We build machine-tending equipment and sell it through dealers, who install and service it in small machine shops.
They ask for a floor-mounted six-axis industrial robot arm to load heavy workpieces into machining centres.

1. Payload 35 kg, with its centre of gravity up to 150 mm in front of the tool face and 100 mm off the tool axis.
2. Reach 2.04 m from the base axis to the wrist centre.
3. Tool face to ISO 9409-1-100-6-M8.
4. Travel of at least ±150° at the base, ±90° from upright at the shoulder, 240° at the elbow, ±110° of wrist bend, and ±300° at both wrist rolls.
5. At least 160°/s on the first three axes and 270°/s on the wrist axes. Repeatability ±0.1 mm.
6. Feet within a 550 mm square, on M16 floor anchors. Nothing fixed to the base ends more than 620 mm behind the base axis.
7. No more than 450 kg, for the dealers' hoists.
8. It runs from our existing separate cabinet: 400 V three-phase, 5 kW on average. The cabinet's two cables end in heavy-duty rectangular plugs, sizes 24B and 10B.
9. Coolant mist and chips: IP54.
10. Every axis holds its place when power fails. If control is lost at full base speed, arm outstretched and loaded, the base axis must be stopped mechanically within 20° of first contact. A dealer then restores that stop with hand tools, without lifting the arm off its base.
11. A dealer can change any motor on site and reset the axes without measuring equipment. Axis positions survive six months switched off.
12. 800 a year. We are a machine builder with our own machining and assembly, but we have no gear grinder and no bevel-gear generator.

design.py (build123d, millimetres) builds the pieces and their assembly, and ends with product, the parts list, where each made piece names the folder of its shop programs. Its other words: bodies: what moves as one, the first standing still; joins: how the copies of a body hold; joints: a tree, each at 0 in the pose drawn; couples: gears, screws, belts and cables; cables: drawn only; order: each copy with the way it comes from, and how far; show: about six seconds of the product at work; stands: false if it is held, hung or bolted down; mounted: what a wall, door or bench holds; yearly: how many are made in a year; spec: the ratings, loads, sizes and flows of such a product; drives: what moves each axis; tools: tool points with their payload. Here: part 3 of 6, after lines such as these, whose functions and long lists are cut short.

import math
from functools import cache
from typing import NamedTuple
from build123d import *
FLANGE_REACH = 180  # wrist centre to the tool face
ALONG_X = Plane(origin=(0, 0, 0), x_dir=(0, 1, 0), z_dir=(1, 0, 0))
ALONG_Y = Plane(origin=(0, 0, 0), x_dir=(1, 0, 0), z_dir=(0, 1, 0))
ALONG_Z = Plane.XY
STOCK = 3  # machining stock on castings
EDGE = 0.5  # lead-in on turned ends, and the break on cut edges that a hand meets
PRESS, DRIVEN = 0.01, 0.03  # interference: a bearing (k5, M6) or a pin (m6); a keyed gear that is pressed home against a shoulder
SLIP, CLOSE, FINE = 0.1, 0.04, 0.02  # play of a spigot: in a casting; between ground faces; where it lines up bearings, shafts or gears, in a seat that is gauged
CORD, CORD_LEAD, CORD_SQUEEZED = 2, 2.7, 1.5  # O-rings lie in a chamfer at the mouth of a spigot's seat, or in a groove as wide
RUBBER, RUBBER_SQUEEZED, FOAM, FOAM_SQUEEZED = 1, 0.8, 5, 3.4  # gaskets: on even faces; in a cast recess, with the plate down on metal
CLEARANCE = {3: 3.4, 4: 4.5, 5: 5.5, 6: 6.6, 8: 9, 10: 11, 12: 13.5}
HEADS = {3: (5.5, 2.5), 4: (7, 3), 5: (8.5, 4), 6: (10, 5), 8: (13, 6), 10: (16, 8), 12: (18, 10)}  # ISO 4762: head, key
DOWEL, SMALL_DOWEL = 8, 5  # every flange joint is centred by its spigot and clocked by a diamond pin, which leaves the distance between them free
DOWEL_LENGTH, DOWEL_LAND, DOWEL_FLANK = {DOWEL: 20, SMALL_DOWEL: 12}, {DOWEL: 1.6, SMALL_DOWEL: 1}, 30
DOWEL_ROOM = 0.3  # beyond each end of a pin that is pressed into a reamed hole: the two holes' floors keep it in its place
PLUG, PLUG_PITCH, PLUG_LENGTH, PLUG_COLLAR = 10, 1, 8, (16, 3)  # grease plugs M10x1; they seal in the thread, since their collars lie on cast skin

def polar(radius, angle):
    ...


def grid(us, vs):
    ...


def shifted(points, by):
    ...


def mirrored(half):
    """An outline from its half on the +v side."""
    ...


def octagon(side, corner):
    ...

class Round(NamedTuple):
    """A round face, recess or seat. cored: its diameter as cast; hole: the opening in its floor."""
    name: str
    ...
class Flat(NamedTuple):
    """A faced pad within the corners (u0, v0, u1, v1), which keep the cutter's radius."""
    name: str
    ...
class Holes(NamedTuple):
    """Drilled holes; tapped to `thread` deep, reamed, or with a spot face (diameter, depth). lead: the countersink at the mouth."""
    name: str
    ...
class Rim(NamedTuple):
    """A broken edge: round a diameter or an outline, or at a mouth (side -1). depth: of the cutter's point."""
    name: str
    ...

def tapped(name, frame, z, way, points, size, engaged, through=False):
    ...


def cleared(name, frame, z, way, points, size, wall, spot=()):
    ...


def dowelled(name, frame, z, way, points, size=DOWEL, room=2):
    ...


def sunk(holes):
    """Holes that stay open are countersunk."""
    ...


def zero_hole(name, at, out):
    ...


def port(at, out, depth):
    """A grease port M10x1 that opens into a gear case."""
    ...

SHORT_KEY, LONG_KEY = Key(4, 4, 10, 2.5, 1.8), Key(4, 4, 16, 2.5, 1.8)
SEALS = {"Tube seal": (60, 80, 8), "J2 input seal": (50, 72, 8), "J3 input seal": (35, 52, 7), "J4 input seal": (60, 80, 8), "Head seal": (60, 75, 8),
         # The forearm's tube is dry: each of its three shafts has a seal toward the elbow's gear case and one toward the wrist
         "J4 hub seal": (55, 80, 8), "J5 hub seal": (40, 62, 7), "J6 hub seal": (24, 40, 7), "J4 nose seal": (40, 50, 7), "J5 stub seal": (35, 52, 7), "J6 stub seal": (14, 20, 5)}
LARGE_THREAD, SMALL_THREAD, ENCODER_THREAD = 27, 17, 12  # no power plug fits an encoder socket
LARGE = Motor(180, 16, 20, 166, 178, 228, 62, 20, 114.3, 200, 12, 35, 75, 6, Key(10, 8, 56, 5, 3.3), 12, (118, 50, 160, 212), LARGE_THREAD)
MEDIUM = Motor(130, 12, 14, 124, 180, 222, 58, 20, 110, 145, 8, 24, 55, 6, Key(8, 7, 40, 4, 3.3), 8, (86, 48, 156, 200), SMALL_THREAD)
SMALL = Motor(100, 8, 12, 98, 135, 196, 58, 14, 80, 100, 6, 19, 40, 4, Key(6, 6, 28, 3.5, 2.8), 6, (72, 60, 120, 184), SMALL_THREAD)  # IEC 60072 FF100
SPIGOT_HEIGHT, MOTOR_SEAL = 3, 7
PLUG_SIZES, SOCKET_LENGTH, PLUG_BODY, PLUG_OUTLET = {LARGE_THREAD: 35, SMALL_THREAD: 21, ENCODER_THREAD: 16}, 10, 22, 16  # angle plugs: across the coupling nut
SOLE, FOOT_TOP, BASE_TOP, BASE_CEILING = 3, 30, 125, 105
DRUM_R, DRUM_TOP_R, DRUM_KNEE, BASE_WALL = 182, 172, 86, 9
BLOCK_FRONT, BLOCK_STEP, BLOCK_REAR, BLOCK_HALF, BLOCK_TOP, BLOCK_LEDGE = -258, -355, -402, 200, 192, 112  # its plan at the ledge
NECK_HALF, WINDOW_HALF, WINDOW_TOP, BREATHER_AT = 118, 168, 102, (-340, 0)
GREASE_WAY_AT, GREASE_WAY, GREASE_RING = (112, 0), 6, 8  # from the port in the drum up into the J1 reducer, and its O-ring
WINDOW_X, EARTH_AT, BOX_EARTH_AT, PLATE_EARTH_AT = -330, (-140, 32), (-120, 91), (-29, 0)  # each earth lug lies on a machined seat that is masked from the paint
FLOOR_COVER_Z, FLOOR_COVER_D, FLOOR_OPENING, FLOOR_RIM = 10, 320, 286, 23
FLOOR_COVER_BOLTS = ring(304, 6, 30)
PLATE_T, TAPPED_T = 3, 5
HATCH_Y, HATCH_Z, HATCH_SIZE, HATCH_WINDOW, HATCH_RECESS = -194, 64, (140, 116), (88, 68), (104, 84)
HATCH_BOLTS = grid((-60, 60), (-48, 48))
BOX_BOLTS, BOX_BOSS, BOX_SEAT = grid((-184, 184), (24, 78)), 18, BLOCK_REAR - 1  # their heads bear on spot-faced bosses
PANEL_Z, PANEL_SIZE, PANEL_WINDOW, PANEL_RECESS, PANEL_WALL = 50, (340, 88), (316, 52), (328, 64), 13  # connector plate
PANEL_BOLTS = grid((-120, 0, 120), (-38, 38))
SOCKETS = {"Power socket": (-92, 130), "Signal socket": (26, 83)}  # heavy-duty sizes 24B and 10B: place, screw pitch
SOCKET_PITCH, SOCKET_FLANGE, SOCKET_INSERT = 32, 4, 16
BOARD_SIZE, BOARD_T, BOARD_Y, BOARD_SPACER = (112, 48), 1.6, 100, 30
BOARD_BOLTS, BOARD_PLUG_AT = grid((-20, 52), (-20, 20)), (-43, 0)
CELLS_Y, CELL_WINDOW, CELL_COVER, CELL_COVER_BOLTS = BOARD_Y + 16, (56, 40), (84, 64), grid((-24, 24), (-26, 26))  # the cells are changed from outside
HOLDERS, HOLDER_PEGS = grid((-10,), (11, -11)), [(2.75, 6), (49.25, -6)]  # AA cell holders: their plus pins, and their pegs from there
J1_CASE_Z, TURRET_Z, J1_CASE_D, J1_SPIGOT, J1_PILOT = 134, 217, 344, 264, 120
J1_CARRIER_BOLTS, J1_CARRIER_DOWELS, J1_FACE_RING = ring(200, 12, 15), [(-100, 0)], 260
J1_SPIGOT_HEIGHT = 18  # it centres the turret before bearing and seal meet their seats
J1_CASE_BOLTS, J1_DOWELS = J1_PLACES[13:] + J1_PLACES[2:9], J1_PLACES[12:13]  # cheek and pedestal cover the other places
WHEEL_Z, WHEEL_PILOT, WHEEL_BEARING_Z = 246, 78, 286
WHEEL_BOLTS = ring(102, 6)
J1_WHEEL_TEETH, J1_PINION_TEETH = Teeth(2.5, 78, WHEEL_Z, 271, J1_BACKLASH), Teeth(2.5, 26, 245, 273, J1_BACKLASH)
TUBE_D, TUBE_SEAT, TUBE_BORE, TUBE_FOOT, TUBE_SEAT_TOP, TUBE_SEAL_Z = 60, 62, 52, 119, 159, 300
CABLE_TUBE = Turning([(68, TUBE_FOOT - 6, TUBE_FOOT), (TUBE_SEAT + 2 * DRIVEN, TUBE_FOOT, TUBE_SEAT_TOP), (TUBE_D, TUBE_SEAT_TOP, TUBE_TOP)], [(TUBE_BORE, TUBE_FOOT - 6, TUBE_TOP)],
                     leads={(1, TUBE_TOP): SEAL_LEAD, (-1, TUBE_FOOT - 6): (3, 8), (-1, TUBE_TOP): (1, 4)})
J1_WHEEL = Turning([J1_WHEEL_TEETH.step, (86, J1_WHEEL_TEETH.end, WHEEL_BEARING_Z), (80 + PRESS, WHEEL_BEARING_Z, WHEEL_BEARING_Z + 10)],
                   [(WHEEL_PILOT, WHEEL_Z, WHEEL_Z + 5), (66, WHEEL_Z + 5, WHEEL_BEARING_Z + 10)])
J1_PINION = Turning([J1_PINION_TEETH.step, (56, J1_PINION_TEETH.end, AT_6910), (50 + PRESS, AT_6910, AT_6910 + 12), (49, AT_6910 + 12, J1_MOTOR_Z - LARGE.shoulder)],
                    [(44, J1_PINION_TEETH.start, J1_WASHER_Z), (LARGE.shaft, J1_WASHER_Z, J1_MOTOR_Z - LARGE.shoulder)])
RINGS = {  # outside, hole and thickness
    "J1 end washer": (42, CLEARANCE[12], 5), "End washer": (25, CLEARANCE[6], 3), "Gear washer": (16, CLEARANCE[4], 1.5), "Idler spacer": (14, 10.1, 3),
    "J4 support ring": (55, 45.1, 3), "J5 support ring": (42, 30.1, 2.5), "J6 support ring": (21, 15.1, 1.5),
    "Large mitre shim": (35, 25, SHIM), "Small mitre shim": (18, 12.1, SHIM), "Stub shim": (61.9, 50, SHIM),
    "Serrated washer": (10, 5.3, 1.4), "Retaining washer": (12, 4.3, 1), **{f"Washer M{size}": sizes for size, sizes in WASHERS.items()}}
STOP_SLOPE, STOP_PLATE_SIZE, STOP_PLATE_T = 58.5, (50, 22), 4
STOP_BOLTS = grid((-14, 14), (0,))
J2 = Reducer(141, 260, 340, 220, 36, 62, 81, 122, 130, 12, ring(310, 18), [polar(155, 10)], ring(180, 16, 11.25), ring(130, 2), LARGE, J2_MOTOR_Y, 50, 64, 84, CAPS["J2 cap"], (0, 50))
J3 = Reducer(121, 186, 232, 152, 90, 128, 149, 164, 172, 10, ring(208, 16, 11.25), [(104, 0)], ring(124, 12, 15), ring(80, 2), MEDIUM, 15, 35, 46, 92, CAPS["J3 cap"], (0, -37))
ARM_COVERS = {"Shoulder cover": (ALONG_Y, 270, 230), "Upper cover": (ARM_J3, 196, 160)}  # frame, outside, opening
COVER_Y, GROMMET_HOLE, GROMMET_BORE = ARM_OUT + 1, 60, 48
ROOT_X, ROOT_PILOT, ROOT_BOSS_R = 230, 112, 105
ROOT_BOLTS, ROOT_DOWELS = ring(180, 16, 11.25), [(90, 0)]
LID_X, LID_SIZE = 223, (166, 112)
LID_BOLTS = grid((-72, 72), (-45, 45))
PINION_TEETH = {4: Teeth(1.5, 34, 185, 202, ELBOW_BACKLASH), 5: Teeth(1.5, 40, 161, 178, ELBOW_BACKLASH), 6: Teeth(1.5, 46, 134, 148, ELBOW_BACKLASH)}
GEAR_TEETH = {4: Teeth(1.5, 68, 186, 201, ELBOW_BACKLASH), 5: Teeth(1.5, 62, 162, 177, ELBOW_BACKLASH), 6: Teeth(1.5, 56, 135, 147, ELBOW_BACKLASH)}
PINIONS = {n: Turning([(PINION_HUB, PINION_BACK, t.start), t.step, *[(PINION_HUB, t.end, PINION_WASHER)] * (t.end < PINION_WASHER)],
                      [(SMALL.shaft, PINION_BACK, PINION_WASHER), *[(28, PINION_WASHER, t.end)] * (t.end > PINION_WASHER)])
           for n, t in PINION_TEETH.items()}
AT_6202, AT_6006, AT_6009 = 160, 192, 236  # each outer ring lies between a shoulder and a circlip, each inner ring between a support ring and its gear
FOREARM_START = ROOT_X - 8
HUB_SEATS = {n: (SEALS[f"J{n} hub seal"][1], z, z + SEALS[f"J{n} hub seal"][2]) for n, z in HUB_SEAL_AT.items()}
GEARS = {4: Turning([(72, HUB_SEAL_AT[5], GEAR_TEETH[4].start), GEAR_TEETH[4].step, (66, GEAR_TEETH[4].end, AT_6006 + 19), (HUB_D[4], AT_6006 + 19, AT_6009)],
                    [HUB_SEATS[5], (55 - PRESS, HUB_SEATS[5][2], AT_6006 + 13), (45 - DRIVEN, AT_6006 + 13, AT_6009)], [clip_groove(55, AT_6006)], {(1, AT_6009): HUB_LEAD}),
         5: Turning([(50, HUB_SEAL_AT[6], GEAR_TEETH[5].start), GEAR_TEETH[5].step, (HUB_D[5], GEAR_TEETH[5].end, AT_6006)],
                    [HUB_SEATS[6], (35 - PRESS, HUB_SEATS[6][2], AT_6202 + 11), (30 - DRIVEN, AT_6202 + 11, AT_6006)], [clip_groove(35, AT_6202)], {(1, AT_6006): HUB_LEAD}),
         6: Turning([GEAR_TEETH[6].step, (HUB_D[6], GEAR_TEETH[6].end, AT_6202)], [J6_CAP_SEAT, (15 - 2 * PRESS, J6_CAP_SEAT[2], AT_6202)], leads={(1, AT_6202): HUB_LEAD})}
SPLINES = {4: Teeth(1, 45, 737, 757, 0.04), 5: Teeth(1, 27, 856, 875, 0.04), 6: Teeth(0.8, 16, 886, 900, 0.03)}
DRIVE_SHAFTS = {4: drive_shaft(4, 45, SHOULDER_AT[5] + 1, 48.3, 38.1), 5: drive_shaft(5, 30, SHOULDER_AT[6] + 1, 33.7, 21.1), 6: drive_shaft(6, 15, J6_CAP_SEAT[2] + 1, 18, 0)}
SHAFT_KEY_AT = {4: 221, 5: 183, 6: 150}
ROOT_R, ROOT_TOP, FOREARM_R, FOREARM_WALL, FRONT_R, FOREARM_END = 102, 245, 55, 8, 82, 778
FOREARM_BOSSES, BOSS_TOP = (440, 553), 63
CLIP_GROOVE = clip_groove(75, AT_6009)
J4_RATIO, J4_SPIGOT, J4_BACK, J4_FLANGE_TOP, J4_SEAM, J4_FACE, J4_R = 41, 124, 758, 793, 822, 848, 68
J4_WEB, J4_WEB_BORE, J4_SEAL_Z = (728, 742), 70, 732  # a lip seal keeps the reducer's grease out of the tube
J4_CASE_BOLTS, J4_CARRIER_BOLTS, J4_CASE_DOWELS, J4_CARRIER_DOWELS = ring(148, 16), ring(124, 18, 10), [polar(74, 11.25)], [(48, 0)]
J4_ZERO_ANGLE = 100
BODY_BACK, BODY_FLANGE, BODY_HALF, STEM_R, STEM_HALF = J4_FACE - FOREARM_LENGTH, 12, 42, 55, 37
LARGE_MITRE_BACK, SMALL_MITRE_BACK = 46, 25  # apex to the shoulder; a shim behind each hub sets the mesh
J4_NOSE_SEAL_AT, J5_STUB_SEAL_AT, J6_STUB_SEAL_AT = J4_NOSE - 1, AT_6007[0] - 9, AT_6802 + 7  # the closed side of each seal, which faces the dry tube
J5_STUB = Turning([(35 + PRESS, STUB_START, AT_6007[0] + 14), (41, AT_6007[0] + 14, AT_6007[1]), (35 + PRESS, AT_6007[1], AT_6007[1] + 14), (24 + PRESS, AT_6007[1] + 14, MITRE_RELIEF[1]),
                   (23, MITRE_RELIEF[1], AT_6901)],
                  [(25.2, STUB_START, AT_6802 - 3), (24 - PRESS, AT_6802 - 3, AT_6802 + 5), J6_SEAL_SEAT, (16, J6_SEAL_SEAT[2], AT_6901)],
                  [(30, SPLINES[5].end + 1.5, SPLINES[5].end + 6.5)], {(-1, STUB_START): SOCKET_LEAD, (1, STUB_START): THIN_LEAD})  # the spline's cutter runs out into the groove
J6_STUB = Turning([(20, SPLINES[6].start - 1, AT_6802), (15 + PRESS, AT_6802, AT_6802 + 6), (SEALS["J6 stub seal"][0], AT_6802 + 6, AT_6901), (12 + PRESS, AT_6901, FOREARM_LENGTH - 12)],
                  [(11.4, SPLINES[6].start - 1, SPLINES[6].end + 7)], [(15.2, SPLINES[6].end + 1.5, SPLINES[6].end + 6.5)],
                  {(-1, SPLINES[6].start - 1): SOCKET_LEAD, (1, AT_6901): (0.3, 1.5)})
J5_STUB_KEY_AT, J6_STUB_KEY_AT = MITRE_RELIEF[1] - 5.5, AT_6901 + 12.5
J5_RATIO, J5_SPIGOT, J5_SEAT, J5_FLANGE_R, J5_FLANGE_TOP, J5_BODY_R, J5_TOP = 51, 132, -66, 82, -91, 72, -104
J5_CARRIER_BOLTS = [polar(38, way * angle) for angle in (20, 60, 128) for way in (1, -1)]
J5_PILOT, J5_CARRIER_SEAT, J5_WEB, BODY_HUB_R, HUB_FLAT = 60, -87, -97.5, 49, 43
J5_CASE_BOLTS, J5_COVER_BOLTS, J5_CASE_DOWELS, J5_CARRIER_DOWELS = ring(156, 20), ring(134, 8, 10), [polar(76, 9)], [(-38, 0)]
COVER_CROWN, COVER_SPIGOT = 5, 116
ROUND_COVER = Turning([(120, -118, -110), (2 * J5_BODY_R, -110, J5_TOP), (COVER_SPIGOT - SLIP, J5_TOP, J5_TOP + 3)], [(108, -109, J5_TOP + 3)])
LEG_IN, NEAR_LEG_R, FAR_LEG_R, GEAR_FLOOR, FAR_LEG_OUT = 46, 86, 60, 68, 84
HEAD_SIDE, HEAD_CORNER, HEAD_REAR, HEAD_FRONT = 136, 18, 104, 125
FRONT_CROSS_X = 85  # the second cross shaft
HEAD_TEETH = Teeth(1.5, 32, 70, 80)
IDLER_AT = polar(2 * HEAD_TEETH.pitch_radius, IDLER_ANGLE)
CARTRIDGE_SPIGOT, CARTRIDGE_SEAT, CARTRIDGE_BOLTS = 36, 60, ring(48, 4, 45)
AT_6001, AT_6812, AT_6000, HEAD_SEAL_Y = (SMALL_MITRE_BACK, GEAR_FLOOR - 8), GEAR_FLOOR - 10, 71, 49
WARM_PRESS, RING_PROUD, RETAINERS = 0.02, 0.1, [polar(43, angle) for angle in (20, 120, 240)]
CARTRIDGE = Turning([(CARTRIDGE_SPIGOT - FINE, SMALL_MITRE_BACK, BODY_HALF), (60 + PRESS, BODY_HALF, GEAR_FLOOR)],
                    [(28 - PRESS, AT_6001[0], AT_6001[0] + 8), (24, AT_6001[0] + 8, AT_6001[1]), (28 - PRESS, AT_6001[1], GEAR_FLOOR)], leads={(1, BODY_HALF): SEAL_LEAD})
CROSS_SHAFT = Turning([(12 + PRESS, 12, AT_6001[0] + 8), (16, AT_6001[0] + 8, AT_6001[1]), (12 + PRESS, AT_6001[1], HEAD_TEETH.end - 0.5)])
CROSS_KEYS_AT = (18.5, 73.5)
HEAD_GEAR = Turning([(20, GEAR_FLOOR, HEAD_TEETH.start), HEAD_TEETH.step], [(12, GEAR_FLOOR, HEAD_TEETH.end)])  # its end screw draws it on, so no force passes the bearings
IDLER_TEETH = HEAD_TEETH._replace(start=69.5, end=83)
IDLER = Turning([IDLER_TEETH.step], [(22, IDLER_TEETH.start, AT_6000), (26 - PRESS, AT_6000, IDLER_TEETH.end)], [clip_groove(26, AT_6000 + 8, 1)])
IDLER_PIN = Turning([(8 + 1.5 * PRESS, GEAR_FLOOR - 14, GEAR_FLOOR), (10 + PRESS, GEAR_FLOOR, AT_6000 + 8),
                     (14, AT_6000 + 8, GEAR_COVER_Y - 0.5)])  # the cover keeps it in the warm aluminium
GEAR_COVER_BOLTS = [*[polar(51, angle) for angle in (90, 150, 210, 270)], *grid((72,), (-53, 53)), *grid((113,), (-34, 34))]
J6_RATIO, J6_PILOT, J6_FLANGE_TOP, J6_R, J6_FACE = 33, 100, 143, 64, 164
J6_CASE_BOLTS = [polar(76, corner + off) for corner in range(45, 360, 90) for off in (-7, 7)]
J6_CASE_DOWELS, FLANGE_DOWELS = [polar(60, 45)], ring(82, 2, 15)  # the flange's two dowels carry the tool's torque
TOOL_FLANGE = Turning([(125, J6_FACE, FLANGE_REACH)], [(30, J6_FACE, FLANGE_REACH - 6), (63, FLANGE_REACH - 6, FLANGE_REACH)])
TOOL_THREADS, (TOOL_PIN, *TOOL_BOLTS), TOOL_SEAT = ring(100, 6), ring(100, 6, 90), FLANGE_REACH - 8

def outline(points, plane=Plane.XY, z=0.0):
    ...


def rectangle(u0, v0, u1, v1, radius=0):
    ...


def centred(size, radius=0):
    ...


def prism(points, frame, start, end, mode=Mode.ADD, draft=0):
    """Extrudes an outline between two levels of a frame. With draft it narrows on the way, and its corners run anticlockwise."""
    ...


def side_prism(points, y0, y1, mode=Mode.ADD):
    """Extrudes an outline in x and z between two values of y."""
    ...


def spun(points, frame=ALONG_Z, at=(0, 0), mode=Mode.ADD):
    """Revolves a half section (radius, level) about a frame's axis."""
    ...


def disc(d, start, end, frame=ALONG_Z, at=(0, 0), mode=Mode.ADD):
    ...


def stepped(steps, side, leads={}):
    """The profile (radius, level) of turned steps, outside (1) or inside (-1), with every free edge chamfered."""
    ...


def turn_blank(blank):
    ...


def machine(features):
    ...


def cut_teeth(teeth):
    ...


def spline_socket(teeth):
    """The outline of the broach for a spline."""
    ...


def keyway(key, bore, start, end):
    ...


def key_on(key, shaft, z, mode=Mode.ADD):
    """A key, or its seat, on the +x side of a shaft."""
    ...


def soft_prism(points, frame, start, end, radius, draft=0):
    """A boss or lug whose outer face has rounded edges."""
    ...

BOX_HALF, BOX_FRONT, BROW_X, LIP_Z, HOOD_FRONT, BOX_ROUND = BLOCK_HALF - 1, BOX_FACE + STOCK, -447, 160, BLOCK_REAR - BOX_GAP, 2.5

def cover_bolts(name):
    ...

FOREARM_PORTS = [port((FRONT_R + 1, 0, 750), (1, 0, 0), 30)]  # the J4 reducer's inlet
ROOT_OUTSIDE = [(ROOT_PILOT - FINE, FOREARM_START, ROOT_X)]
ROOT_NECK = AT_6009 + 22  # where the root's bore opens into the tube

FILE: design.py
ROOT_INSIDE = [HUB_SEATS[4], (75 - PRESS, HUB_SEATS[4][2], AT_6009 + 16), (68, AT_6009 + 16, ROOT_NECK + 8)]
ROOT_BORE = [*stepped(ROOT_INSIDE, -1)[:-2], (ROOT_INSIDE[-1][0] / 2, ROOT_INSIDE[-1][2])]
ROOT_LAND = (144, ROOT_TOP, ROOT_TOP + 6)  # under the screws' heads; it runs out in the cast cone
FOREARM_FEATURES = [
    cleared("root screws", ALONG_Z, ROOT_X, -1, ROOT_BOLTS, 8, ROOT_TOP - ROOT_X),
    dowelled("root dowel", ALONG_Z, ROOT_X, -1, ROOT_DOWELS, SMALL_DOWEL, DOWEL_ROOM),
    tapped("J4 case screws", ALONG_Z, FOREARM_END, 1, J4_CASE_BOLTS, 6, 10),
    dowelled("J4 dowel", ALONG_Z, FOREARM_END, 1, J4_CASE_DOWELS, SMALL_DOWEL),
    zero_hole("J4 zero", (*polar(FRONT_R, J4_ZERO_ANGLE), FOREARM_END - 9), (*polar(1, J4_ZERO_ANGLE), 0)),
    sunk(tapped("accessory screws", ALONG_Y, BOSS_TOP, 1, [(x, -z) for x, z in grid((-20, 20), FOREARM_BOSSES)], 6, 7)),
    *FOREARM_PORTS,
]


@cache
def forearm_outside():
    with BuildPart() as forearm:
        pilot = ROOT_PILOT / 2 + STOCK
        spun([(0, FOREARM_START), (pilot, FOREARM_START), (pilot, ROOT_X), (ROOT_R, ROOT_X), (ROOT_R, ROOT_TOP), (73, ROOT_TOP), (70, 256, 5), (FOREARM_R, 259, 12), (FOREARM_R, 707, 60),
              (FRONT_R, 747, 24), (FRONT_R, FOREARM_END), (0, FOREARM_END)])
        for r, level, way in ((pilot, FOREARM_START, -1), (ROOT_R, ROOT_X, -1), (ROOT_R, ROOT_TOP, 1), (FRONT_R, FOREARM_END, 1)):
            with BuildPart():  # stock on the flanges, drafted from the parting
                disc(2 * r, level, level + way * (STOCK + 1))
                prism([(-r - 1, level), (r + 1, level), (r + 1, level + way * 1.1), (0, level + way * (1.1 + r / 45)), (-r - 1, level + way * 1.1)], ALONG_X, -r - 1, r + 1, Mode.INTERSECT)
        for z in FOREARM_BOSSES:
            loft([outline(rectangle(-30 - grow, -z - 13 - grow, 30 + grow, -z + 13 + grow, 10), ALONG_Y, y) for y, grow in ((40, 3), (BOSS_TOP, 0))])
        for grease in FOREARM_PORTS:
            disc(22, -20, 0, grease.frame)
    return forearm.part


@cache
def forearm_room():
    r = FOREARM_R - FOREARM_WALL
    with BuildPart() as room:
        spun([(0, FOREARM_START - 4), (31, FOREARM_START - 4), (31, ROOT_NECK), (r, ROOT_NECK + 14, 10), (r, 705, 60), (r + 6, J4_WEB[0], 5), (J4_WEB_BORE / 2, J4_WEB[0]), (J4_WEB_BORE / 2, J4_WEB[1]),
              (J4_SPIGOT / 2 - STOCK, J4_WEB[1], 3), (J4_SPIGOT / 2 - STOCK, FOREARM_END + 5), (0, FOREARM_END + 5)])
    return room.part


def forearm_casting():
    return forearm_outside() - forearm_room()


def make_forearm():
    far = ROOT_R + 5
    with BuildPart() as forearm:
        add(forearm_casting())
        spun([(0, FOREARM_START - 5), (0, FOREARM_START), *stepped(ROOT_OUTSIDE, 1)[:2], (ROOT_OUTSIDE[0][0] / 2, ROOT_X), (far, ROOT_X), (far, FOREARM_START - 5)], mode=Mode.SUBTRACT)
        spun([(0, FOREARM_START), *ROOT_BORE, (0, ROOT_BORE[-1][1])], mode=Mode.SUBTRACT)
        disc(*CLIP_GROOVE, mode=Mode.SUBTRACT)
        d, start, end = ROOT_LAND
        spun(rectangle(d / 2, start, far, end), mode=Mode.SUBTRACT)
        machine([Round("front face", ALONG_Z, FOREARM_END, 1, 2 * far), Round("J4 spigot seat", ALONG_Z, FOREARM_END, 1, J4_SPIGOT, FOREARM_END - J4_BACK + 1, lead=CORD_LEAD),
                 Round("seal seat", ALONG_Z, J4_WEB[1], 1, SEALS["J4 input seal"][1], J4_WEB[1] - J4_SEAL_Z, lead=1), *FOREARM_FEATURES])
        machine([Rim("rim of a flange", ALONG_Z, z, way, 2 * r) for r, z, way in ((ROOT_R, ROOT_X, -1), (ROOT_R, ROOT_TOP, 1), (FRONT_R, FOREARM_END, 1))])
    return forearm.part


# ---------------------------------------------------------------- wrist body
BODY_PORTS = [port((0, 8, 47), (0, 0, 1), 22)]
STEM_BORE_END = -LARGE_MITRE_BACK
BODY_LAND = (2 * STEM_R + 2, BODY_BACK + BODY_FLANGE, BODY_BACK + BODY_FLANGE + 6)  # under the screws' washers
BODY_FEATURES = [
    Round("J4 face", ALONG_X, BODY_BACK, -1, 2 * J4_R + 4, hole=57),
    Round("stub bearing seat", ALONG_X, BODY_BACK, -1, 62 + FINE, STEM_BORE_END - BODY_BACK, cored=57, hole=57, lead=CORD_LEAD, fit=True, over=0),  # H7: the outer rings slide in, and a shim leaves them 0.02
    cleared("J4 carrier screws", ALONG_X, BODY_BACK, -1, J4_CARRIER_BOLTS, 5, BODY_FLANGE + 2),
    dowelled("J4 dowel", ALONG_X, BODY_BACK, -1, J4_CARRIER_DOWELS, SMALL_DOWEL),
    zero_hole("J4 zero", (BODY_BACK + BODY_FLANGE / 2, *polar(J4_R, J4_ZERO_ANGLE)), (0, *polar(1, J4_ZERO_ANGLE))), zero_hole("J5 zero", (0, 30, HUB_FLAT), (0, 0, 1)),
    Round("J5 face", ALONG_Y, -BODY_HALF, -1, 102, hole=54),
    Round("J5 pilot", ALONG_Y, -BODY_HALF, -1, J5_PILOT, 18, cored=54, hole=J5_PILOT, lead=CORD_LEAD, fit=True, over=0),
    tapped("J5 carrier bolts", ALONG_Y, -BODY_HALF, -1, J5_CARRIER_BOLTS, 8, 14),
    dowelled("J5 dowel", ALONG_Y, -BODY_HALF, -1, J5_CARRIER_DOWELS, SMALL_DOWEL),
    Round("cartridge face", ALONG_Y, BODY_HALF, 1, 92, hole=30),
    Round("cartridge seat", ALONG_Y, BODY_HALF, 1, CARTRIDGE_SPIGOT, 21, cored=30, hole=CARTRIDGE_SPIGOT, lead=CORD_LEAD, fit=True, over=0),
    tapped("cartridge screws", ALONG_Y, BODY_HALF, 1, CARTRIDGE_BOLTS, 4, 7),
    *BODY_PORTS,
    Rim("rim of the J4 face", ALONG_X, BODY_BACK, -1, 2 * J4_R), Rim("rim of the land", ALONG_X, BODY_LAND[1], 1, 2 * J4_R),
    Rim("rim of the J5 face", ALONG_Y, -BODY_HALF, -1, 2 * BODY_HUB_R, depth=0.9), Rim("rim of the cartridge face", ALONG_Y, BODY_HALF, 1, 2 * HUB_FLAT, depth=0.9),
]


@cache
def body_outside():
    top = BODY_BACK + BODY_FLANGE + STOCK
    with BuildPart() as body:
        # The stem is necked so that the head tilts 125 degrees each way.
        spun([(0, top - 1), (STEM_R, top - 1), (STEM_R, -127, 12), (48, -110, 20), (48, 0), (0, 0)], ALONG_X)
        side_prism(mirrored([(1, STEM_HALF), (-112, STEM_HALF, 14), (-131, STEM_R + 1), (top - 2, STEM_R + 1)]), -60, 60, Mode.INTERSECT)
        prism(mirrored([(1, BODY_HALF - 1), (-112, BODY_HALF - 1, 14), (-128, STEM_R + 1), (top - 2, STEM_R + 1)]), ALONG_Z, -60, 60, Mode.INTERSECT)
        spun([(0, BODY_BACK - STOCK), (J4_R, BODY_BACK - STOCK), (J4_R, top, 1), (STEM_R + 2, top), (STEM_R - 1, top + 4.5), (0, top + 4.5)], ALONG_X)
        spun([(0, -BODY_HALF - STOCK), (BODY_HUB_R, -BODY_HALF - STOCK), (BODY_HUB_R, -14, 12), (HUB_FLAT, -2, 12), (HUB_FLAT, BODY_HALF + STOCK), (0, BODY_HALF + STOCK)], ALONG_Y)
        for way in (1, -1):  # flats let a driver reach the screws of J4
            prism([(-50, way * HUB_FLAT), (-35, way * HUB_FLAT), (-29, way * 50), (-50, way * 50)], ALONG_X, -30, 30, Mode.SUBTRACT)
        disc(20, 30, 47, at=(0, 8))
    return body.part


@cache
def body_room():
    """Room of the stubs and mitre gears."""
    with BuildPart() as room:
        disc(57, BODY_BACK - 4, -12, ALONG_X)
        spun([(0, -BODY_HALF - 4), (27, -BODY_HALF - 4), (27, -26), (31, -26), (31, 22, 6), (15, 22), (15, BODY_HALF + 4), (0, BODY_HALF + 4)], ALONG_Y)
    return room.part


def body_casting():
    return body_outside() - body_room()


def make_wrist_body():
    with BuildPart() as body:
        add(body_casting())
        d, start, end = BODY_LAND
        spun(rectangle(d / 2, start, J4_R + 1, end), ALONG_X, mode=Mode.SUBTRACT)
        machine(BODY_FEATURES)
    return body.part


# ---------------------------------------------------------------- wrist head
def far_leg(inset=0.0):
    r = FAR_LEG_R - inset
    return mirrored([(HEAD_FRONT - 1 - inset, 50 - inset, 10), (HEAD_REAR, r, 20), (-r, r, r)])


FRONT_CROSS, HEAD_SECTION = (FRONT_CROSS_X, 0), [(*corner, 6) for corner in octagon(HEAD_SIDE, HEAD_CORNER)]
HEAD_PORTS = [port((97, -HEAD_SIDE / 2, 31), (0, -1, 0), 54), port((113, 0, HEAD_SIDE / 2), (0, 0, 1), 34),
              port((IDLER_AT[0], 76, FAR_LEG_R), (0, 0, 1), 18)._replace(thread=15), port((-FAR_LEG_R - 1, 74, 0), (-1, 0, 0), 22)]  # the last two serve the spur gears
HEAD_FEATURES = [
    Flat("gear cover face", ALONG_Y, FAR_LEG_OUT, 1, (-FAR_LEG_R - 6, -72, HEAD_FRONT + 10, 72)),
    *[Round("gear room", ALONG_Y, FAR_LEG_OUT, 1, d, FAR_LEG_OUT - GEAR_FLOOR, at, hole=hole, over=0) for d, at, hole in ((84, (0, 0), 68), (56, IDLER_AT, 0), (66, FRONT_CROSS, 30))],
    *[Round("retainer pocket", ALONG_Y, FAR_LEG_OUT, 1, RINGS["Retaining washer"][0] + 2, FAR_LEG_OUT - GEAR_FLOOR + RING_PROUD, at, over=0) for at in RETAINERS],
    tapped("retaining screws", ALONG_Y, GEAR_FLOOR, 1, RETAINERS, 4, 9),
    Round("support bearing seat", ALONG_Y, GEAR_FLOOR, 1, 78 - WARM_PRESS, 10, cored=68, hole=68, lead=0.5, fit=True, over=0),
    Round("seal seat", ALONG_Y, AT_6812, 1, 75, AT_6812 - HEAD_SEAL_Y, cored=68, hole=68, lead=0.5, fit=True, over=0),
    Round("cartridge recess", ALONG_Y, GEAR_FLOOR, 1, 61, GEAR_FLOOR - BODY_HALF, FRONT_CROSS, hole=30, over=0),
    Round("cartridge seat", ALONG_Y, BODY_HALF, 1, CARTRIDGE_SPIGOT, 21, FRONT_CROSS, 30, CARTRIDGE_SPIGOT, 1, True, 0),
    Holes("idler pin", ALONG_Y, GEAR_FLOOR, 1, [IDLER_AT], 8, 16, ream=True),
    tapped("gear cover screws", ALONG_Y, FAR_LEG_OUT, 1, GEAR_COVER_BOLTS, 4, 7),
    Round("J5 face", ALONG_Y, J5_SEAT, -1, 2 * NEAR_LEG_R + 4, hole=J5_SPIGOT - 6),
    Round("J5 spigot seat", ALONG_Y, J5_SEAT, -1, J5_SPIGOT, -J5_SEAT - LEG_IN + 1, cored=J5_SPIGOT - 6, hole=J5_SPIGOT, lead=CORD_LEAD, fit=True, over=0),
    Holes("fixture holes", ALONG_Y, -LEG_IN, 1, J5_CASE_BOLTS[6:15:4], 4.2, -J5_SEAT - LEG_IN + STOCK + 1),  # three screw holes run through
    tapped("J5 case screws", ALONG_Y, J5_SEAT, -1, J5_CASE_BOLTS, 5, 10),
    dowelled("J5 dowel", ALONG_Y, J5_SEAT, -1, J5_CASE_DOWELS, SMALL_DOWEL)._replace(d=SMALL_DOWEL + SLIP),  # as free as the spigot, so that the bearings line the head up
    Flat("J6 face", ALONG_X, HEAD_FRONT, 1, (-76, -76, 76, 76)),
    Round("J6 pilot", ALONG_X, HEAD_FRONT, 1, J6_PILOT, 6, hole=44, lead=CORD_LEAD, fit=True, over=0),
    tapped("J6 case screws", ALONG_X, HEAD_FRONT, 1, J6_CASE_BOLTS, 6, 12),
    dowelled("J6 dowel", ALONG_X, HEAD_FRONT, 1, J6_CASE_DOWELS, SMALL_DOWEL),
    zero_hole("J5 zero", (0, 56, FAR_LEG_R), (0, 0, 1)), zero_hole("J6 zero", (116, 28, HEAD_SIDE / 2), (0, 0, 1)),  # the J6 gauge's other pin enters the tool flange
    tapped("cartridge screws", ALONG_Y, BODY_HALF, 1, shifted(CARTRIDGE_BOLTS, FRONT_CROSS), 4, 7),
    *HEAD_PORTS,
    Rim("rim of the gear cover face", ALONG_Y, FAR_LEG_OUT, 1, far_leg(), depth=0.9), Rim("rim of the J6 face", ALONG_X, HEAD_FRONT, 1, HEAD_SECTION, depth=0.9),
    Rim("rim of the J5 face", ALONG_Y, J5_SEAT, -1, 2 * NEAR_LEG_R, arc=(42, 318)), Rim("step beside the J5 face", ALONG_Y, -HEAD_SIDE / 2, -1, 2 * NEAR_LEG_R + 4, side=-1, arc=(-38, 38)),
    Rim("exit of the J5 seat", ALONG_Y, -LEG_IN, 1, J5_SPIGOT, side=-1),
]


@cache
def head_outside():
    half = HEAD_SIDE / 2
    with BuildPart() as head:
        prism(HEAD_SECTION, ALONG_X, 30, HEAD_FRONT + STOCK)
        side_prism(mirrored([(FRONT_CROSS_X, 40, 10), (HEAD_REAR, half + 0.5), (HEAD_REAR, half + 5), (0, half + 5)]), -LEG_IN, LEG_IN, Mode.SUBTRACT)
        side_prism([(0, -80), (0, 80), (20, 80), (34, FAR_LEG_R - 8), (34, 8 - FAR_LEG_R), (20, -80)], LEG_IN, half + 1, Mode.SUBTRACT)
        for way in (1, -1):
            side_prism([(20, way * (FAR_LEG_R - 1)), (HEAD_REAR - 30, way * (FAR_LEG_R - 1)), (HEAD_REAR, way * (half + 1)), (20, way * (half + 1))], LEG_IN - 1, half + 1, Mode.SUBTRACT)
        spun([(0, J5_SEAT - STOCK), (NEAR_LEG_R, J5_SEAT - STOCK), (NEAR_LEG_R, -LEG_IN, 3), (0, -LEG_IN)], ALONG_Y)
        prism(far_leg(), ALONG_Y, LEG_IN, FAR_LEG_OUT + STOCK)
        spun([(0, -27), (30, -27, 8), (30, 30), (35, 36), (35, LEG_IN + 1), (0, LEG_IN + 1)], ALONG_Y, FRONT_CROSS)  # it swells round the cartridge, and shuts the gear case
        disc(18, -8, 0, HEAD_PORTS[-1].frame)
        for way in (1, -1):  # three-cornered hollows in the far leg
            side_prism([(44, way * 55, 1.5), (96, way * 55, 1.5), (63, way * 33, 3)], LEG_IN - 1, LEG_IN + 7, Mode.SUBTRACT)
    return head.part


@cache
def head_room():
    """Room of the J6 mitre gears, and the cored seats."""
    with BuildPart() as room:
        spun([(0, -19), (19, -19, 3), (19, 22), (15, 22), (15, FAR_LEG_OUT + 4), (0, FAR_LEG_OUT + 4)], ALONG_Y, FRONT_CROSS)
        side_prism([(FRONT_CROSS_X, -18), (118, -18), (118, 40, 3), (92, 40, 3), (92, 18), (FRONT_CROSS_X, 18)], -18, 18)
        disc(44, 106, HEAD_FRONT + 4, ALONG_X)
        disc(68, LEG_IN - 1, FAR_LEG_OUT + 4, ALONG_Y)
        disc(J5_SPIGOT - 6, J5_SEAT - 4, 1 - LEG_IN, ALONG_Y)
    return room.part


def head_casting():
    return head_outside() - head_room()


def make_wrist_head():
    with BuildPart() as head:
        add(head_casting())
        machine(HEAD_FEATURES)
    return head.part


# ---------------------------------------------------------------- gears and shafts
def wheel(blank, teeth, key=None, bore=None):
    turn_blank(blank)
    cut_teeth(teeth)
    if key:
        keyway(key, bore, blank.outside[0][1], blank.outside[-1][2])


WHEEL_FEATURES = [cleared("wheel screws", ALONG_Z, J1_WHEEL_TEETH.end, 1, WHEEL_BOLTS, 8, J1_WHEEL_TEETH.end - WHEEL_Z)]


def make_j1_wheel():
    with BuildPart() as gear:
        wheel(J1_WHEEL, J1_WHEEL_TEETH)
        machine(WHEEL_FEATURES)
    return gear.part


def make_j1_pinion():
    with BuildPart() as gear:
        wheel(J1_PINION, J1_PINION_TEETH, LARGE.key, LARGE.shaft)
    return gear.part


def make_pinion(axis):
    with BuildPart() as gear:
        wheel(PINIONS[axis], PINION_TEETH[axis], SMALL.key, SMALL.shaft)
    return gear.part


def make_gear(axis):
    with BuildPart() as gear:
        wheel(GEARS[axis], GEAR_TEETH[axis], LONG_KEY, GEARS[axis].inside[-1][0])
    return gear.part


def make_head_gear():
    with BuildPart() as gear:
        wheel(HEAD_GEAR, HEAD_TEETH, SHORT_KEY, HEAD_GEAR.inside[0][0])
    return gear.part


def make_idler():
    with BuildPart() as gear:
        wheel(IDLER, IDLER_TEETH)
    return gear.part


def make_drive_shaft(axis):
    with BuildPart() as shaft:
        turn_blank(DRIVE_SHAFTS[axis])
        cut_teeth(SPLINES[axis])
        key_on(LONG_KEY, GEARS[axis].inside[-1][0], SHAFT_KEY_AT[axis], Mode.SUBTRACT)
    return shaft.part

STUBS = {5: (J5_STUB, 24, J5_STUB_KEY_AT), 6: (J6_STUB, 12, J6_STUB_KEY_AT)}  # blank, gear seat, key


def make_stub(axis):
    blank, seat, key_at = STUBS[axis]
    with BuildPart() as stub:
        turn_blank(blank)
        prism(spline_socket(SPLINES[axis]), ALONG_Z, blank.outside[0][1], SPLINES[axis].end + 3, Mode.SUBTRACT)
        key_on(SHORT_KEY, seat, key_at, Mode.SUBTRACT)
    return stub.part


CROSS_FEATURES = [tapped("end screw", ALONG_Z, CROSS_SHAFT.outside[-1][2], 1, [(0, 0)], 4, 8)]


def make_cross_shaft():
    with BuildPart() as shaft:
        turn_blank(CROSS_SHAFT)
        machine(CROSS_FEATURES)
        for z in CROSS_KEYS_AT:
            key_on(SHORT_KEY, 12, z, Mode.SUBTRACT)
    return shaft.part


CARTRIDGE_FEATURES = [cleared("screws", ALONG_Z, GEAR_FLOOR, 1, CARTRIDGE_BOLTS, 4, GEAR_FLOOR - BODY_HALF, spot=(8, GEAR_FLOOR - CARTRIDGE_SEAT))]


def make_cartridge():
    with BuildPart() as cartridge:
        turn_blank(CARTRIDGE)
        machine(CARTRIDGE_FEATURES)
    return cartridge.part


def make_idler_pin():
    with BuildPart() as pin:
        turn_blank(IDLER_PIN)
    return pin.part


def make_cable_tube():
    with BuildPart() as tube:
        turn_blank(CABLE_TUBE)
    return tube.part


# ---------------------------------------------------------------- round cover and tool flange
COVER_FEATURES = [cleared("screws", ALONG_Z, ROUND_COVER.outside[1][1], -1, J5_COVER_BOLTS, 4, 6), port((0, 0, ROUND_COVER.outside[0][1]), (0, 0, -1), 14)]


def make_round_cover():
    (d, crown, _), *_ = ROUND_COVER.outside
    with BuildPart() as cover:
        turn_blank(ROUND_COVER)
        spun([(d / 2 - 12, crown), (d / 2, crown, COVER_CROWN), (d / 2, crown + 7), (d / 2 + 1, crown + 7), (d / 2 + 1, crown - 1), (d / 2 - 12, crown - 1)], mode=Mode.SUBTRACT)
        machine(COVER_FEATURES)
    return cover.part


FLANGE_FEATURES = [
    sunk(tapped("tool screws", ALONG_Z, FLANGE_REACH, 1, TOOL_THREADS, 8, FLANGE_REACH - J6_FACE, through=True)),
    sunk(Holes("tool pin", ALONG_Z, FLANGE_REACH, 1, [TOOL_PIN], 8, FLANGE_REACH - J6_FACE + 3, ream=True)),
    cleared("flange screws", ALONG_Z, FLANGE_REACH, 1, TOOL_BOLTS, 5, FLANGE_REACH - J6_FACE, spot=(9, FLANGE_REACH - TOOL_SEAT)),
    Rim("mouths of the counterbores", ALONG_Z, FLANGE_REACH, 1, 9, TOOL_BOLTS, -1),
    dowelled("dowels", ALONG_Z, J6_FACE, -1, FLANGE_DOWELS, room=DOWEL_ROOM),
]


def make_tool_flange():
    with BuildPart() as flange:
        turn_blank(TOOL_FLANGE)
        machine(FLANGE_FEATURES)
    return flange.part


# ---------------------------------------------------------------- laser-cut plates
class Plate(NamedTuple):
    thickness: float
    shape: object  # an outline, or a diameter
    holes: list  # (diameter, points)
    windows: list = []
    features: list = []
    rims: list = []


def socket_bolts(name):
    y, pitch = SOCKETS[name]
    return grid((y - pitch / 2, y + pitch / 2), (-SOCKET_PITCH / 2, SOCKET_PITCH / 2))


def socket_window(name):
    y, pitch = SOCKETS[name]
    return rectangle(y - pitch / 2 + 9, -17.5, y + pitch / 2 - 9, 17.5, 2)


SPACERS = shifted(BOARD_BOLTS, (BOARD_Y, 0))
CELL_BOLTS = shifted(CELL_COVER_BOLTS, (CELLS_Y, 0))
PLATES = {
    "Base plate": Plate(PLATE_T, centred(HATCH_SIZE, 4), [(CLEARANCE[6], HATCH_BOLTS)]),
    "Elbow plate": Plate(PLATE_T, centred(LID_SIZE, 4), [(CLEARANCE[6], LID_BOLTS)]),
    "Stop plate": Plate(STOP_PLATE_T, centred(STOP_PLATE_SIZE, 2), [(CLEARANCE[6], STOP_BOLTS)]),
    "Floor cover": Plate(PLATE_T, FLOOR_COVER_D, [(CLEARANCE[5], FLOOR_COVER_BOLTS)]),
    "Gear cover": Plate(PLATE_T, far_leg(1), [(CLEARANCE[4], GEAR_COVER_BOLTS)]),
    **{name: Plate(PLATE_T, outside, [(CLEARANCE[5], cover_bolts(name)), (GROMMET_HOLE, [(0, 0)])]) for name, (_, outside, _) in ARM_COVERS.items()},
    "Connector plate": Plate(TAPPED_T, centred(PANEL_SIZE, 4), [(CLEARANCE[5], PANEL_BOLTS)],
                             [*[socket_window(name) for name in SOCKETS], [(u + CELLS_Y, v, r) for u, v, r in centred(CELL_WINDOW, 4)]],
                             [tapped("socket and cover screws", ALONG_Z, TAPPED_T, 1, [*[p for name in SOCKETS for p in socket_bolts(name)], *CELL_BOLTS], 4, TAPPED_T, through=True),
                              tapped("earth screw", ALONG_Z, TAPPED_T, 1, [PLATE_EARTH_AT], 5, TAPPED_T, through=True),
                              tapped("board spacers", ALONG_Z, TAPPED_T, 1, SPACERS, 3, TAPPED_T, through=True)],
                             [Rim("outer rim", ALONG_Z, 0, -1, centred(PANEL_SIZE, 4))]),
    "Battery cover": Plate(PLATE_T, centred(CELL_COVER, 4), [(CLEARANCE[4], CELL_COVER_BOLTS)]),
    # Gaskets
    "Battery gasket": Plate(RUBBER, centred(CELL_COVER, 4), [(CLEARANCE[4], CELL_COVER_BOLTS)], [centred(CELL_WINDOW, 4)]),
    "Gear gasket": Plate(RUBBER, far_leg(1), [(CLEARANCE[4], GEAR_COVER_BOLTS)], [mirrored([(FRONT_CROSS_X + 32, 32, 28), (-42, 44, 38)])]),
    "Box gasket": Plate(RUBBER, rectangle(1 - BOX_HALF, SOLE + 0.5, BOX_HALF - 1, BLOCK_LEDGE - 2.5, 2), [(CLEARANCE[8], BOX_BOLTS)], [rectangle(-WINDOW_HALF, SOLE + BASE_WALL, WINDOW_HALF, WINDOW_TOP, 8)]),
    "Floor gasket": Plate(RUBBER, FLOOR_COVER_D, [(CLEARANCE[5], FLOOR_COVER_BOLTS), (FLOOR_OPENING, [(0, 0)])]),
    **{f"{name} gasket": Plate(RUBBER, rectangle(y - pitch / 2 - 5, -21.5, y + pitch / 2 + 5, 21.5, 3), [(CLEARANCE[4], socket_bolts(name))], [socket_window(name)]) for name, (y, pitch) in SOCKETS.items()},
    "Hatch gasket": Plate(FOAM, centred([side - 1 for side in HATCH_RECESS], 18), [], [centred(HATCH_WINDOW, 10)]),
    "Connector gasket": Plate(FOAM, centred([side - 1 for side in PANEL_RECESS], 8), [], [centred(PANEL_WINDOW, 2)]),
}


def make_plate(name):
    p = PLATES[name]
    with BuildPart() as plate:
        with BuildSketch():
            add(outline(p.shape)) if isinstance(p.shape, list) else Circle(p.shape / 2)
            for d, points in p.holes:
                with Locations(*points):
                    Circle(d / 2, mode=Mode.SUBTRACT)
            for window in p.windows:
                add(outline(window), mode=Mode.SUBTRACT)
        extrude(amount=p.thickness, dir=(0, 0, 1))
        machine(p.features + p.rims)
    return plate.part


def make_battery_board():
    with BuildPart() as board:
        with BuildSketch():
            Rectangle(*BOARD_SIZE)
            with Locations(*BOARD_BOLTS):
                Circle(1.6, mode=Mode.SUBTRACT)
            with Locations(*HOLDERS), Locations(*HOLDER_PEGS):
                Circle(2.6 / 2, mode=Mode.SUBTRACT)
        extrude(amount=BOARD_T)
    return board.part


# ---------------------------------------------------------------- bought: servo motors (flange face at z = 0, shaft toward -z, terminal box on +x)
def motor_levels(m):
    """Inside a motor: the bore's radius, the stator's ends, and the ends of brake and encoder."""
    bore = min(m.body / 2 - 6, m.circle / 2 - HEADS[m.screw][0] / 2 - 4)
    return bore, (m.flange + 6, m.housing - 42), (m.housing - 32, m.housing - 6), (m.housing + 4, m.length - 14)


def motor_sockets(m):
    """The power and the encoder socket: where each stands, and its thread. Fingers reach each from two sides."""
    out, width, start, end = m.box
    middle = (out + m.body / 2) / 2 + 0.5
    below = Plane((middle, 0, start), z_dir=(0, 0, -1))
    if m is LARGE:
        power, encoder = Plane((out, 0, (start + end) / 2), z_dir=(1, 0, 0)), below
    elif m is MEDIUM:
        power, encoder = below, Plane((middle, -width / 2, end - 12), z_dir=(0, -1, 0))
    else:
        power, encoder = (Plane((middle, y, end), z_dir=(0, 0, 1)) for y in (-19, 19))
    return [(power, m.power), (encoder, ENCODER_THREAD)]


def motor_seal(m):
    """The lip seal in the flange: shaft, outside, width."""
    return (m.shaft + 6, m.shaft + 20, MOTOR_SEAL)


def screw_heads(points, z, radius):
    with BuildSketch(Plane.XY.offset(z), mode=Mode.PRIVATE) as heads:
        with Locations(*points):
            Circle(radius)
            RegularPolygon(radius / 2, 6, mode=Mode.SUBTRACT)
    extrude(heads.sketch, 1.25 * radius, dir=(0, 0, 1))


def make_motor_case(m):
    half, hub, head = m.body / 2, m.hub / 2, HEADS[m.screw][0] / 2
    notch = m.bolts[0][0] - head - 2
    bore, stator, brake, encoder = motor_levels(m)
    quarter = [(half, notch - 5), (half - 4, notch), (notch, notch, head), (notch, half - 4), (notch - 5, half)]
    section = octagon(m.body, 12) if m is SMALL else mirrored([*quarter, *[(-x, y, *r) for x, y, *r in reversed(quarter)]])
    seam = m.housing - 8 if m is SMALL else stator[1] + 5
    out, width, start, end = m.box
    with BuildPart() as case:
        prism(octagon(m.side, m.corner), ALONG_Z, 0, m.flange)
        disc(m.spigot, -SPIGOT_HEIGHT, 0)
        for z0, z1, share in ((m.flange, seam, 1), (seam, seam + 0.8, 0.985), (seam + 0.8, m.housing, 1)):  # the housing, with the seam of its end shield
            prism([(share * x, share * y, *r) for x, y, *r in section], ALONG_Z, z0, z1)
        with BuildPart(mode=Mode.SUBTRACT):  # cooling grooves, broken by the brake's flange; on the small motor, a line along each edge of its side panels
            grooves, places = ((3, 2), [half - 18]) if m is SMALL else ((6, 5), [notch - 9 - 8 * k for k in range(4 if m is LARGE else 2)])
            for z0, z1 in [(m.flange + 2, seam - 2)] if m is SMALL else [(m.flange + 4, stator[1]), (brake[0] + 2, m.housing)]:
                with BuildSketch(Plane.XY.offset(z0)):
                    with PolarLocations(half, 4):
                        with Locations(*[(0, way * place) for way in (1, -1) for place in places]):
                            Rectangle(*grooves)
                extrude(amount=z1 - z0)
        rise = m.length - m.housing
        spun([(0, m.housing), (half - 3, m.housing), (half - 3, m.housing + 4), (hub + 8, m.length - 12), (hub, m.length - 12), (hub, m.length, 2), (0, m.length)])
        if m is not SMALL:  # the encoder's cap runs out in a nose over its lead
            prism(mirrored([(hub + 11, 7, 4), (hub / 2, 0.7 * hub)]), ALONG_Z, m.length - 13, m.length - 0.5)
        with BuildPart(mode=Mode.PRIVATE) as fin:
            side_prism([(hub - 1, m.housing + 1), (half - 3.5, m.housing + 1), (half - 4, m.housing + 0.45 * rise), (0.7 * half, m.length - 8), (hub - 1, m.length - 6)], -1.5, 1.5)
        add([fin.part.rotate(Axis.Z, 360 * k / m.fins) for k in range(2, m.fins - 1)])
        side_prism([(hub - 4, m.housing), (half - 1, m.housing), (half - 1, m.length - 12), (hub - 4, m.length - 8)], -width / 2 - 2, width / 2 + 2)
        if m is not SMALL:  # the leads' room spreads like a fan under its lid
            prism(mirrored([(half - 1, notch - 15), (0.62 * half, 0.74 * half, 2), (0.58 * half, width / 2)]), ALONG_Z, m.housing, m.length - 11)
        if m is LARGE:  # screws in that lid, and two slots in the flange's side
            screw_heads(grid((half - 10,), (-36, 36)), m.length - 11, 3)
            for u in (-47, -59):
                prism(rectangle(u - 2.5, m.side / 2 - 3, u + 2.5, m.side / 2), ALONG_Z, 4, m.flange - 4, Mode.SUBTRACT)
        prism(rectangle(half - 8, -width / 2, out, width / 2, 3), ALONG_Z, start, end)
        if m is MEDIUM:  # lid of the terminal box
            soft_prism(rectangle(-12, start + 6, 12, start + 28, 2), ALONG_X, out - 1, out + 7, 1.5)
        for seat, thread in motor_sockets(m):
            disc(thread, 0, SOCKET_LENGTH, seat)
        ties = [Vector(half - 5, way * (22 if m is SMALL else notch - 9)).rotate(Axis.Z, 90 * k) for k in range(4) for way in (1, -1)]
        tie_seat = m.housing if m is SMALL else brake[0] + 10
        if m is not SMALL:  # the end shield's screws sit in pockets beside the corners
            with BuildSketch(Plane.XY.offset(tie_seat)):
                with Locations(*ties):
                    Circle(m.side / 28)
            extrude(amount=m.housing - tie_seat, mode=Mode.SUBTRACT)
        screw_heads(ties, tie_seat, m.side / 50)
        if m is SMALL:  # a channel down each corner lets the driver reach the flange's screws
            with BuildSketch(Plane.XY.offset(m.flange)):
                with PolarLocations(m.circle / 2 + 15, 4, 45):
                    SlotCenterToCenter(30, 2 * head + 4)
            extrude(amount=m.length, mode=Mode.SUBTRACT)
        journal, seal = m.shaft / 2 + 3.05, motor_seal(m)[1] / 2
        spun([(0, -SPIGOT_HEIGHT), (seal, -SPIGOT_HEIGHT), (seal, MOTOR_SEAL - SPIGOT_HEIGHT), (journal, MOTOR_SEAL - SPIGOT_HEIGHT), (journal, stator[0]), (bore, stator[0]), (bore, stator[1]),
              (journal, stator[1]), (journal, brake[0]), (bore - 6, brake[0]), (bore - 6, brake[1]), (journal, brake[1]), (journal, encoder[0]), (hub - 3, encoder[0]), (hub - 3, encoder[1]),
              (0, encoder[1])], mode=Mode.SUBTRACT)
        machine([cleared("screws", ALONG_Z, 0, -1, m.bolts, m.screw, m.flange)])
    return case.part


def make_motor_seal(m):
    with BuildPart() as seal:
        lip_seal(*motor_seal(m), MOTOR_SEAL - SPIGOT_HEIGHT, -1)
    return seal.part


def make_motor_stator(m):
    bore, (start, end), _, _ = motor_levels(m)
    gap = 0.6 * bore + 0.5
    with BuildPart() as stator:
        spun([(gap + 3, start + 1, 3), (bore - 5, start + 1, 3), (bore - 5, start + 14), (bore, start + 14), (bore, end - 14), (bore - 5, end - 14), (bore - 5, end - 1, 3),
              (gap + 3, end - 1, 3), (gap + 3, end - 14), (gap, end - 14), (gap, start + 14), (gap + 3, start + 14)])
    return stator.part


def make_motor_brake(m):
    bore, _, (start, end), _ = motor_levels(m)
    with BuildPart() as brake:
        spun([(m.shaft / 2 + 5, start), (bore - 6, start), (bore - 6, end), (m.shaft / 2 + 5, end), (m.shaft / 2 + 5, end - 3), (bore - 11, end - 3), (bore - 11, end - 8.4), (m.shaft / 2 + 5, end - 8.4)])
    return brake.part


def make_motor_encoder(m):
    *_, (start, end) = motor_levels(m)
    with BuildPart() as encoder:
        disc(m.hub - 6, start, end)
        disc(8.2, start, end - 4, mode=Mode.SUBTRACT)
    return encoder.part


def rotor_thread(m):
    return tapped("end screw", ALONG_Z, -m.reach, -1, [(0, 0)], m.end_screw, 2.2 * m.end_screw)


def make_motor_rotor(m):
    bore, stator, brake, encoder = motor_levels(m)
    r, journal = m.shaft / 2, m.shaft / 2 + 3
    with BuildPart() as rotor:
        spun([(0, -m.reach), (r - EDGE, -m.reach), (r, EDGE - m.reach), (r, -m.shoulder), (journal, -m.shoulder), (journal, stator[0] + 14), (0.6 * bore, stator[0] + 14), (0.6 * bore, stator[1] - 14),
              (journal, stator[1] - 14), (journal, brake[1] - 8.2), (bore - 12, brake[1] - 8.2), (bore - 12, brake[1] - 3.2), (journal, brake[1] - 3.2), (journal, encoder[0] - 1),
              (4, encoder[0] - 1), (4, encoder[1] - 5), (0, encoder[1] - 5)])
        key_on(m.key, m.shaft, -(m.reach + m.shoulder) / 2)
        machine([rotor_thread(m)])
    return rotor.part


def make_motor_plug(thread):
    r = PLUG_SIZES[thread] / 2
    with BuildPart() as plug:
        spun([(thread / 2, 0), (r, 0, 1), (r, 12), (r - 1.5, 12), (r - 1.5, PLUG_BODY, 2), (0, PLUG_BODY), (0, SOCKET_LENGTH + 1), (thread / 2, SOCKET_LENGTH + 1)])
    return plug.part


# ---------------------------------------------------------------- bought: cycloidal reducers, each as case, carrier and input
GAP = 0.5  # between the parts of a unit


def dowel_seats(z, way, points, size=DOWEL):
    return Holes("dowels", ALONG_Z, z, way, points, size, DOWEL_LENGTH[size] / 2)


def outlet(plug, length):
    """A plugged port on the output side, and its way into the unit."""
    return [plug, Holes("grease way", plug.frame, 0, 1, [(0, 0)], GREASE_WAY, length)]


OUTLETS = {**{name: port((*u.outlet, u.face), (0, 0, 1), 13) for name, u in (("J2", J2), ("J3", J3))},
           "J4": port((J4_R - 1, 0, J4_NOSE_SEAL_AT - 11), (1, 0, 0), 13)._replace(spot=(PLUG_COLLAR[0] + 1, 0))}
REDUCER_HOLES = {
    "J1 case": [tapped("turret", ALONG_Z, TURRET_Z, 1, J1_CASE_BOLTS, 10, 17), dowel_seats(TURRET_Z, 1, J1_DOWELS)],
    "J1 carrier": [tapped("base", ALONG_Z, BASE_TOP, -1, J1_CARRIER_BOLTS, 12, 21), dowel_seats(BASE_TOP, -1, J1_CARRIER_DOWELS),
                   Holes("grease inlet", ALONG_Z, BASE_TOP, -1, [GREASE_WAY_AT], GREASE_WAY, TURRET_Z + 10 - BASE_TOP)],
    "J1 input": [tapped("wheel", ALONG_Z, WHEEL_Z, 1, WHEEL_BOLTS, 8, 14, through=True)],
    **{f"{name} case": [cleared("housing", ALONG_Z, u.seat, -1, u.case_bolts, u.screw, u.flange_top - u.seat), dowel_seats(u.seat, -1, u.case_dowels)] for name, u in (("J2", J2), ("J3", J3))},
    **{f"{name} carrier": [tapped("arm", ALONG_Z, u.face, 1, u.carrier_bolts, u.screw, 21), dowel_seats(u.face, 1, u.dowels), *outlet(OUTLETS[name], u.face - u.back)]
       for name, u in (("J2", J2), ("J3", J3))},
    "J4 case": [cleared("forearm", ALONG_Z, FOREARM_END, -1, J4_CASE_BOLTS, 6, J4_FLANGE_TOP - FOREARM_END), dowel_seats(FOREARM_END, -1, J4_CASE_DOWELS, SMALL_DOWEL)],
    "J4 carrier": [tapped("wrist", ALONG_Z, J4_FACE, 1, J4_CARRIER_BOLTS, 5, 12), dowel_seats(J4_FACE, 1, J4_CARRIER_DOWELS, SMALL_DOWEL), *outlet(OUTLETS["J4"], J4_R - 22)],
    "J5 case": [cleared("head", ALONG_Z, J5_SEAT, 1, J5_CASE_BOLTS, 5, J5_SEAT - J5_FLANGE_TOP), dowel_seats(J5_SEAT, 1, J5_CASE_DOWELS, SMALL_DOWEL),
                tapped("cover", ALONG_Z, J5_TOP, -1, J5_COVER_BOLTS, 4, 6),
                Holes("ways for the carrier bolts, and for an anvil under its dowel", ALONG_Z, J5_TOP, -1, J5_CARRIER_BOLTS + J5_CARRIER_DOWELS, 15, J5_WEB - J5_TOP + 0.2)],
    "J5 carrier": [cleared("wrist", ALONG_Z, J5_WEB + GAP, -1, J5_CARRIER_BOLTS, 8, -J5_WEB - BODY_HALF, spot=(14.5, J5_CARRIER_SEAT - J5_WEB - GAP)),
                   dowel_seats(-BODY_HALF, 1, J5_CARRIER_DOWELS, SMALL_DOWEL)],
    "J6 case": [cleared("head", ALONG_Z, HEAD_FRONT, -1, J6_CASE_BOLTS, 6, J6_FLANGE_TOP - HEAD_FRONT), dowel_seats(HEAD_FRONT, -1, J6_CASE_DOWELS, SMALL_DOWEL)],
    "J6 carrier": [tapped("flange", ALONG_Z, J6_FACE, 1, TOOL_BOLTS, 5, 8), dowelled("dowels", ALONG_Z, J6_FACE, 1, FLANGE_DOWELS, room=DOWEL_ROOM)],
}


def solid_reducer(name, u):
    r, out, hub = u.body / 2, u.carrier / 2 - SLIP / 2, u.hub / 2
    mouth, end = u.motor_y + u.motor.shoulder, u.motor_y + u.motor.reach + 2
    cap, head, shank = u.face - u.cap[1] - 1, HEADS[u.motor.end_screw][0] / 2 + 1, CLEARANCE[u.motor.end_screw] / 2
    return {f"{name} case": [(out + GAP, u.back), (r - 1, u.back), (r - FINE / 2, u.back + 1), (r - FINE / 2, u.seat), (u.flange / 2, u.seat), (u.flange / 2, u.flange_top, 1), (r, u.flange_top), (r, u.body_top, 2), (out + GAP, u.body_top)],
            f"{name} carrier": [(hub + GAP, u.back + 1), (out, u.back + 1), (out, u.face - 1), (out - 1, u.face), (u.cap[0] / 2, u.face), (u.cap[0] / 2, cap), (hub + GAP, cap)],
            f"{name} input": [(u.motor.shaft / 2, mouth), (hub - 1.5, mouth), (hub, mouth + 4.5), (hub, cap - 2), (head, cap - 2), (head, u.bolt_seat), (shank, u.bolt_seat), (shank, end), (u.motor.shaft / 2, end)]}


REDUCER_SECTIONS = {
    "J1 case": [(126, J1_CASE_Z), (J1_CASE_D / 2, J1_CASE_Z, 1), (J1_CASE_D / 2, TURRET_Z), ((J1_SPIGOT - FINE) / 2, TURRET_Z), ((J1_SPIGOT - FINE) / 2, TURRET_Z + J1_SPIGOT_HEIGHT - 2),
                (J1_SPIGOT / 2 - 1, TURRET_Z + J1_SPIGOT_HEIGHT), (126, TURRET_Z + J1_SPIGOT_HEIGHT)],
    "J1 carrier": [(TUBE_SEAT / 2, TUBE_FOOT + 2), (TUBE_SEAT / 2 + 1, TUBE_FOOT), (J1_PILOT / 2 - 1, TUBE_FOOT), ((J1_PILOT - SLIP) / 2, TUBE_FOOT + 1), ((J1_PILOT - SLIP) / 2, BASE_TOP),
                   *[(J1_FACE_RING / 2 + CORD_LEAD * out, BASE_TOP + CORD_SQUEEZED * up) for out, up in ((0, 0), (0, 1), (1, 1), (1, 0))], (168, BASE_TOP), (168, J1_CASE_Z - GAP), (126 - GAP, J1_CASE_Z - GAP),
                   (126 - GAP, 226), (50 + GAP, 226), (50 + GAP, 160 - GAP), (TUBE_SEAT / 2, 160 - GAP)],
    "J1 input": [(33, 160), (50, 160), (50, 230), (62, 230), (62, WHEEL_Z), ((WHEEL_PILOT - FINE) / 2, WHEEL_Z), ((WHEEL_PILOT - FINE) / 2, WHEEL_Z + 4), (33, WHEEL_Z + 4)],
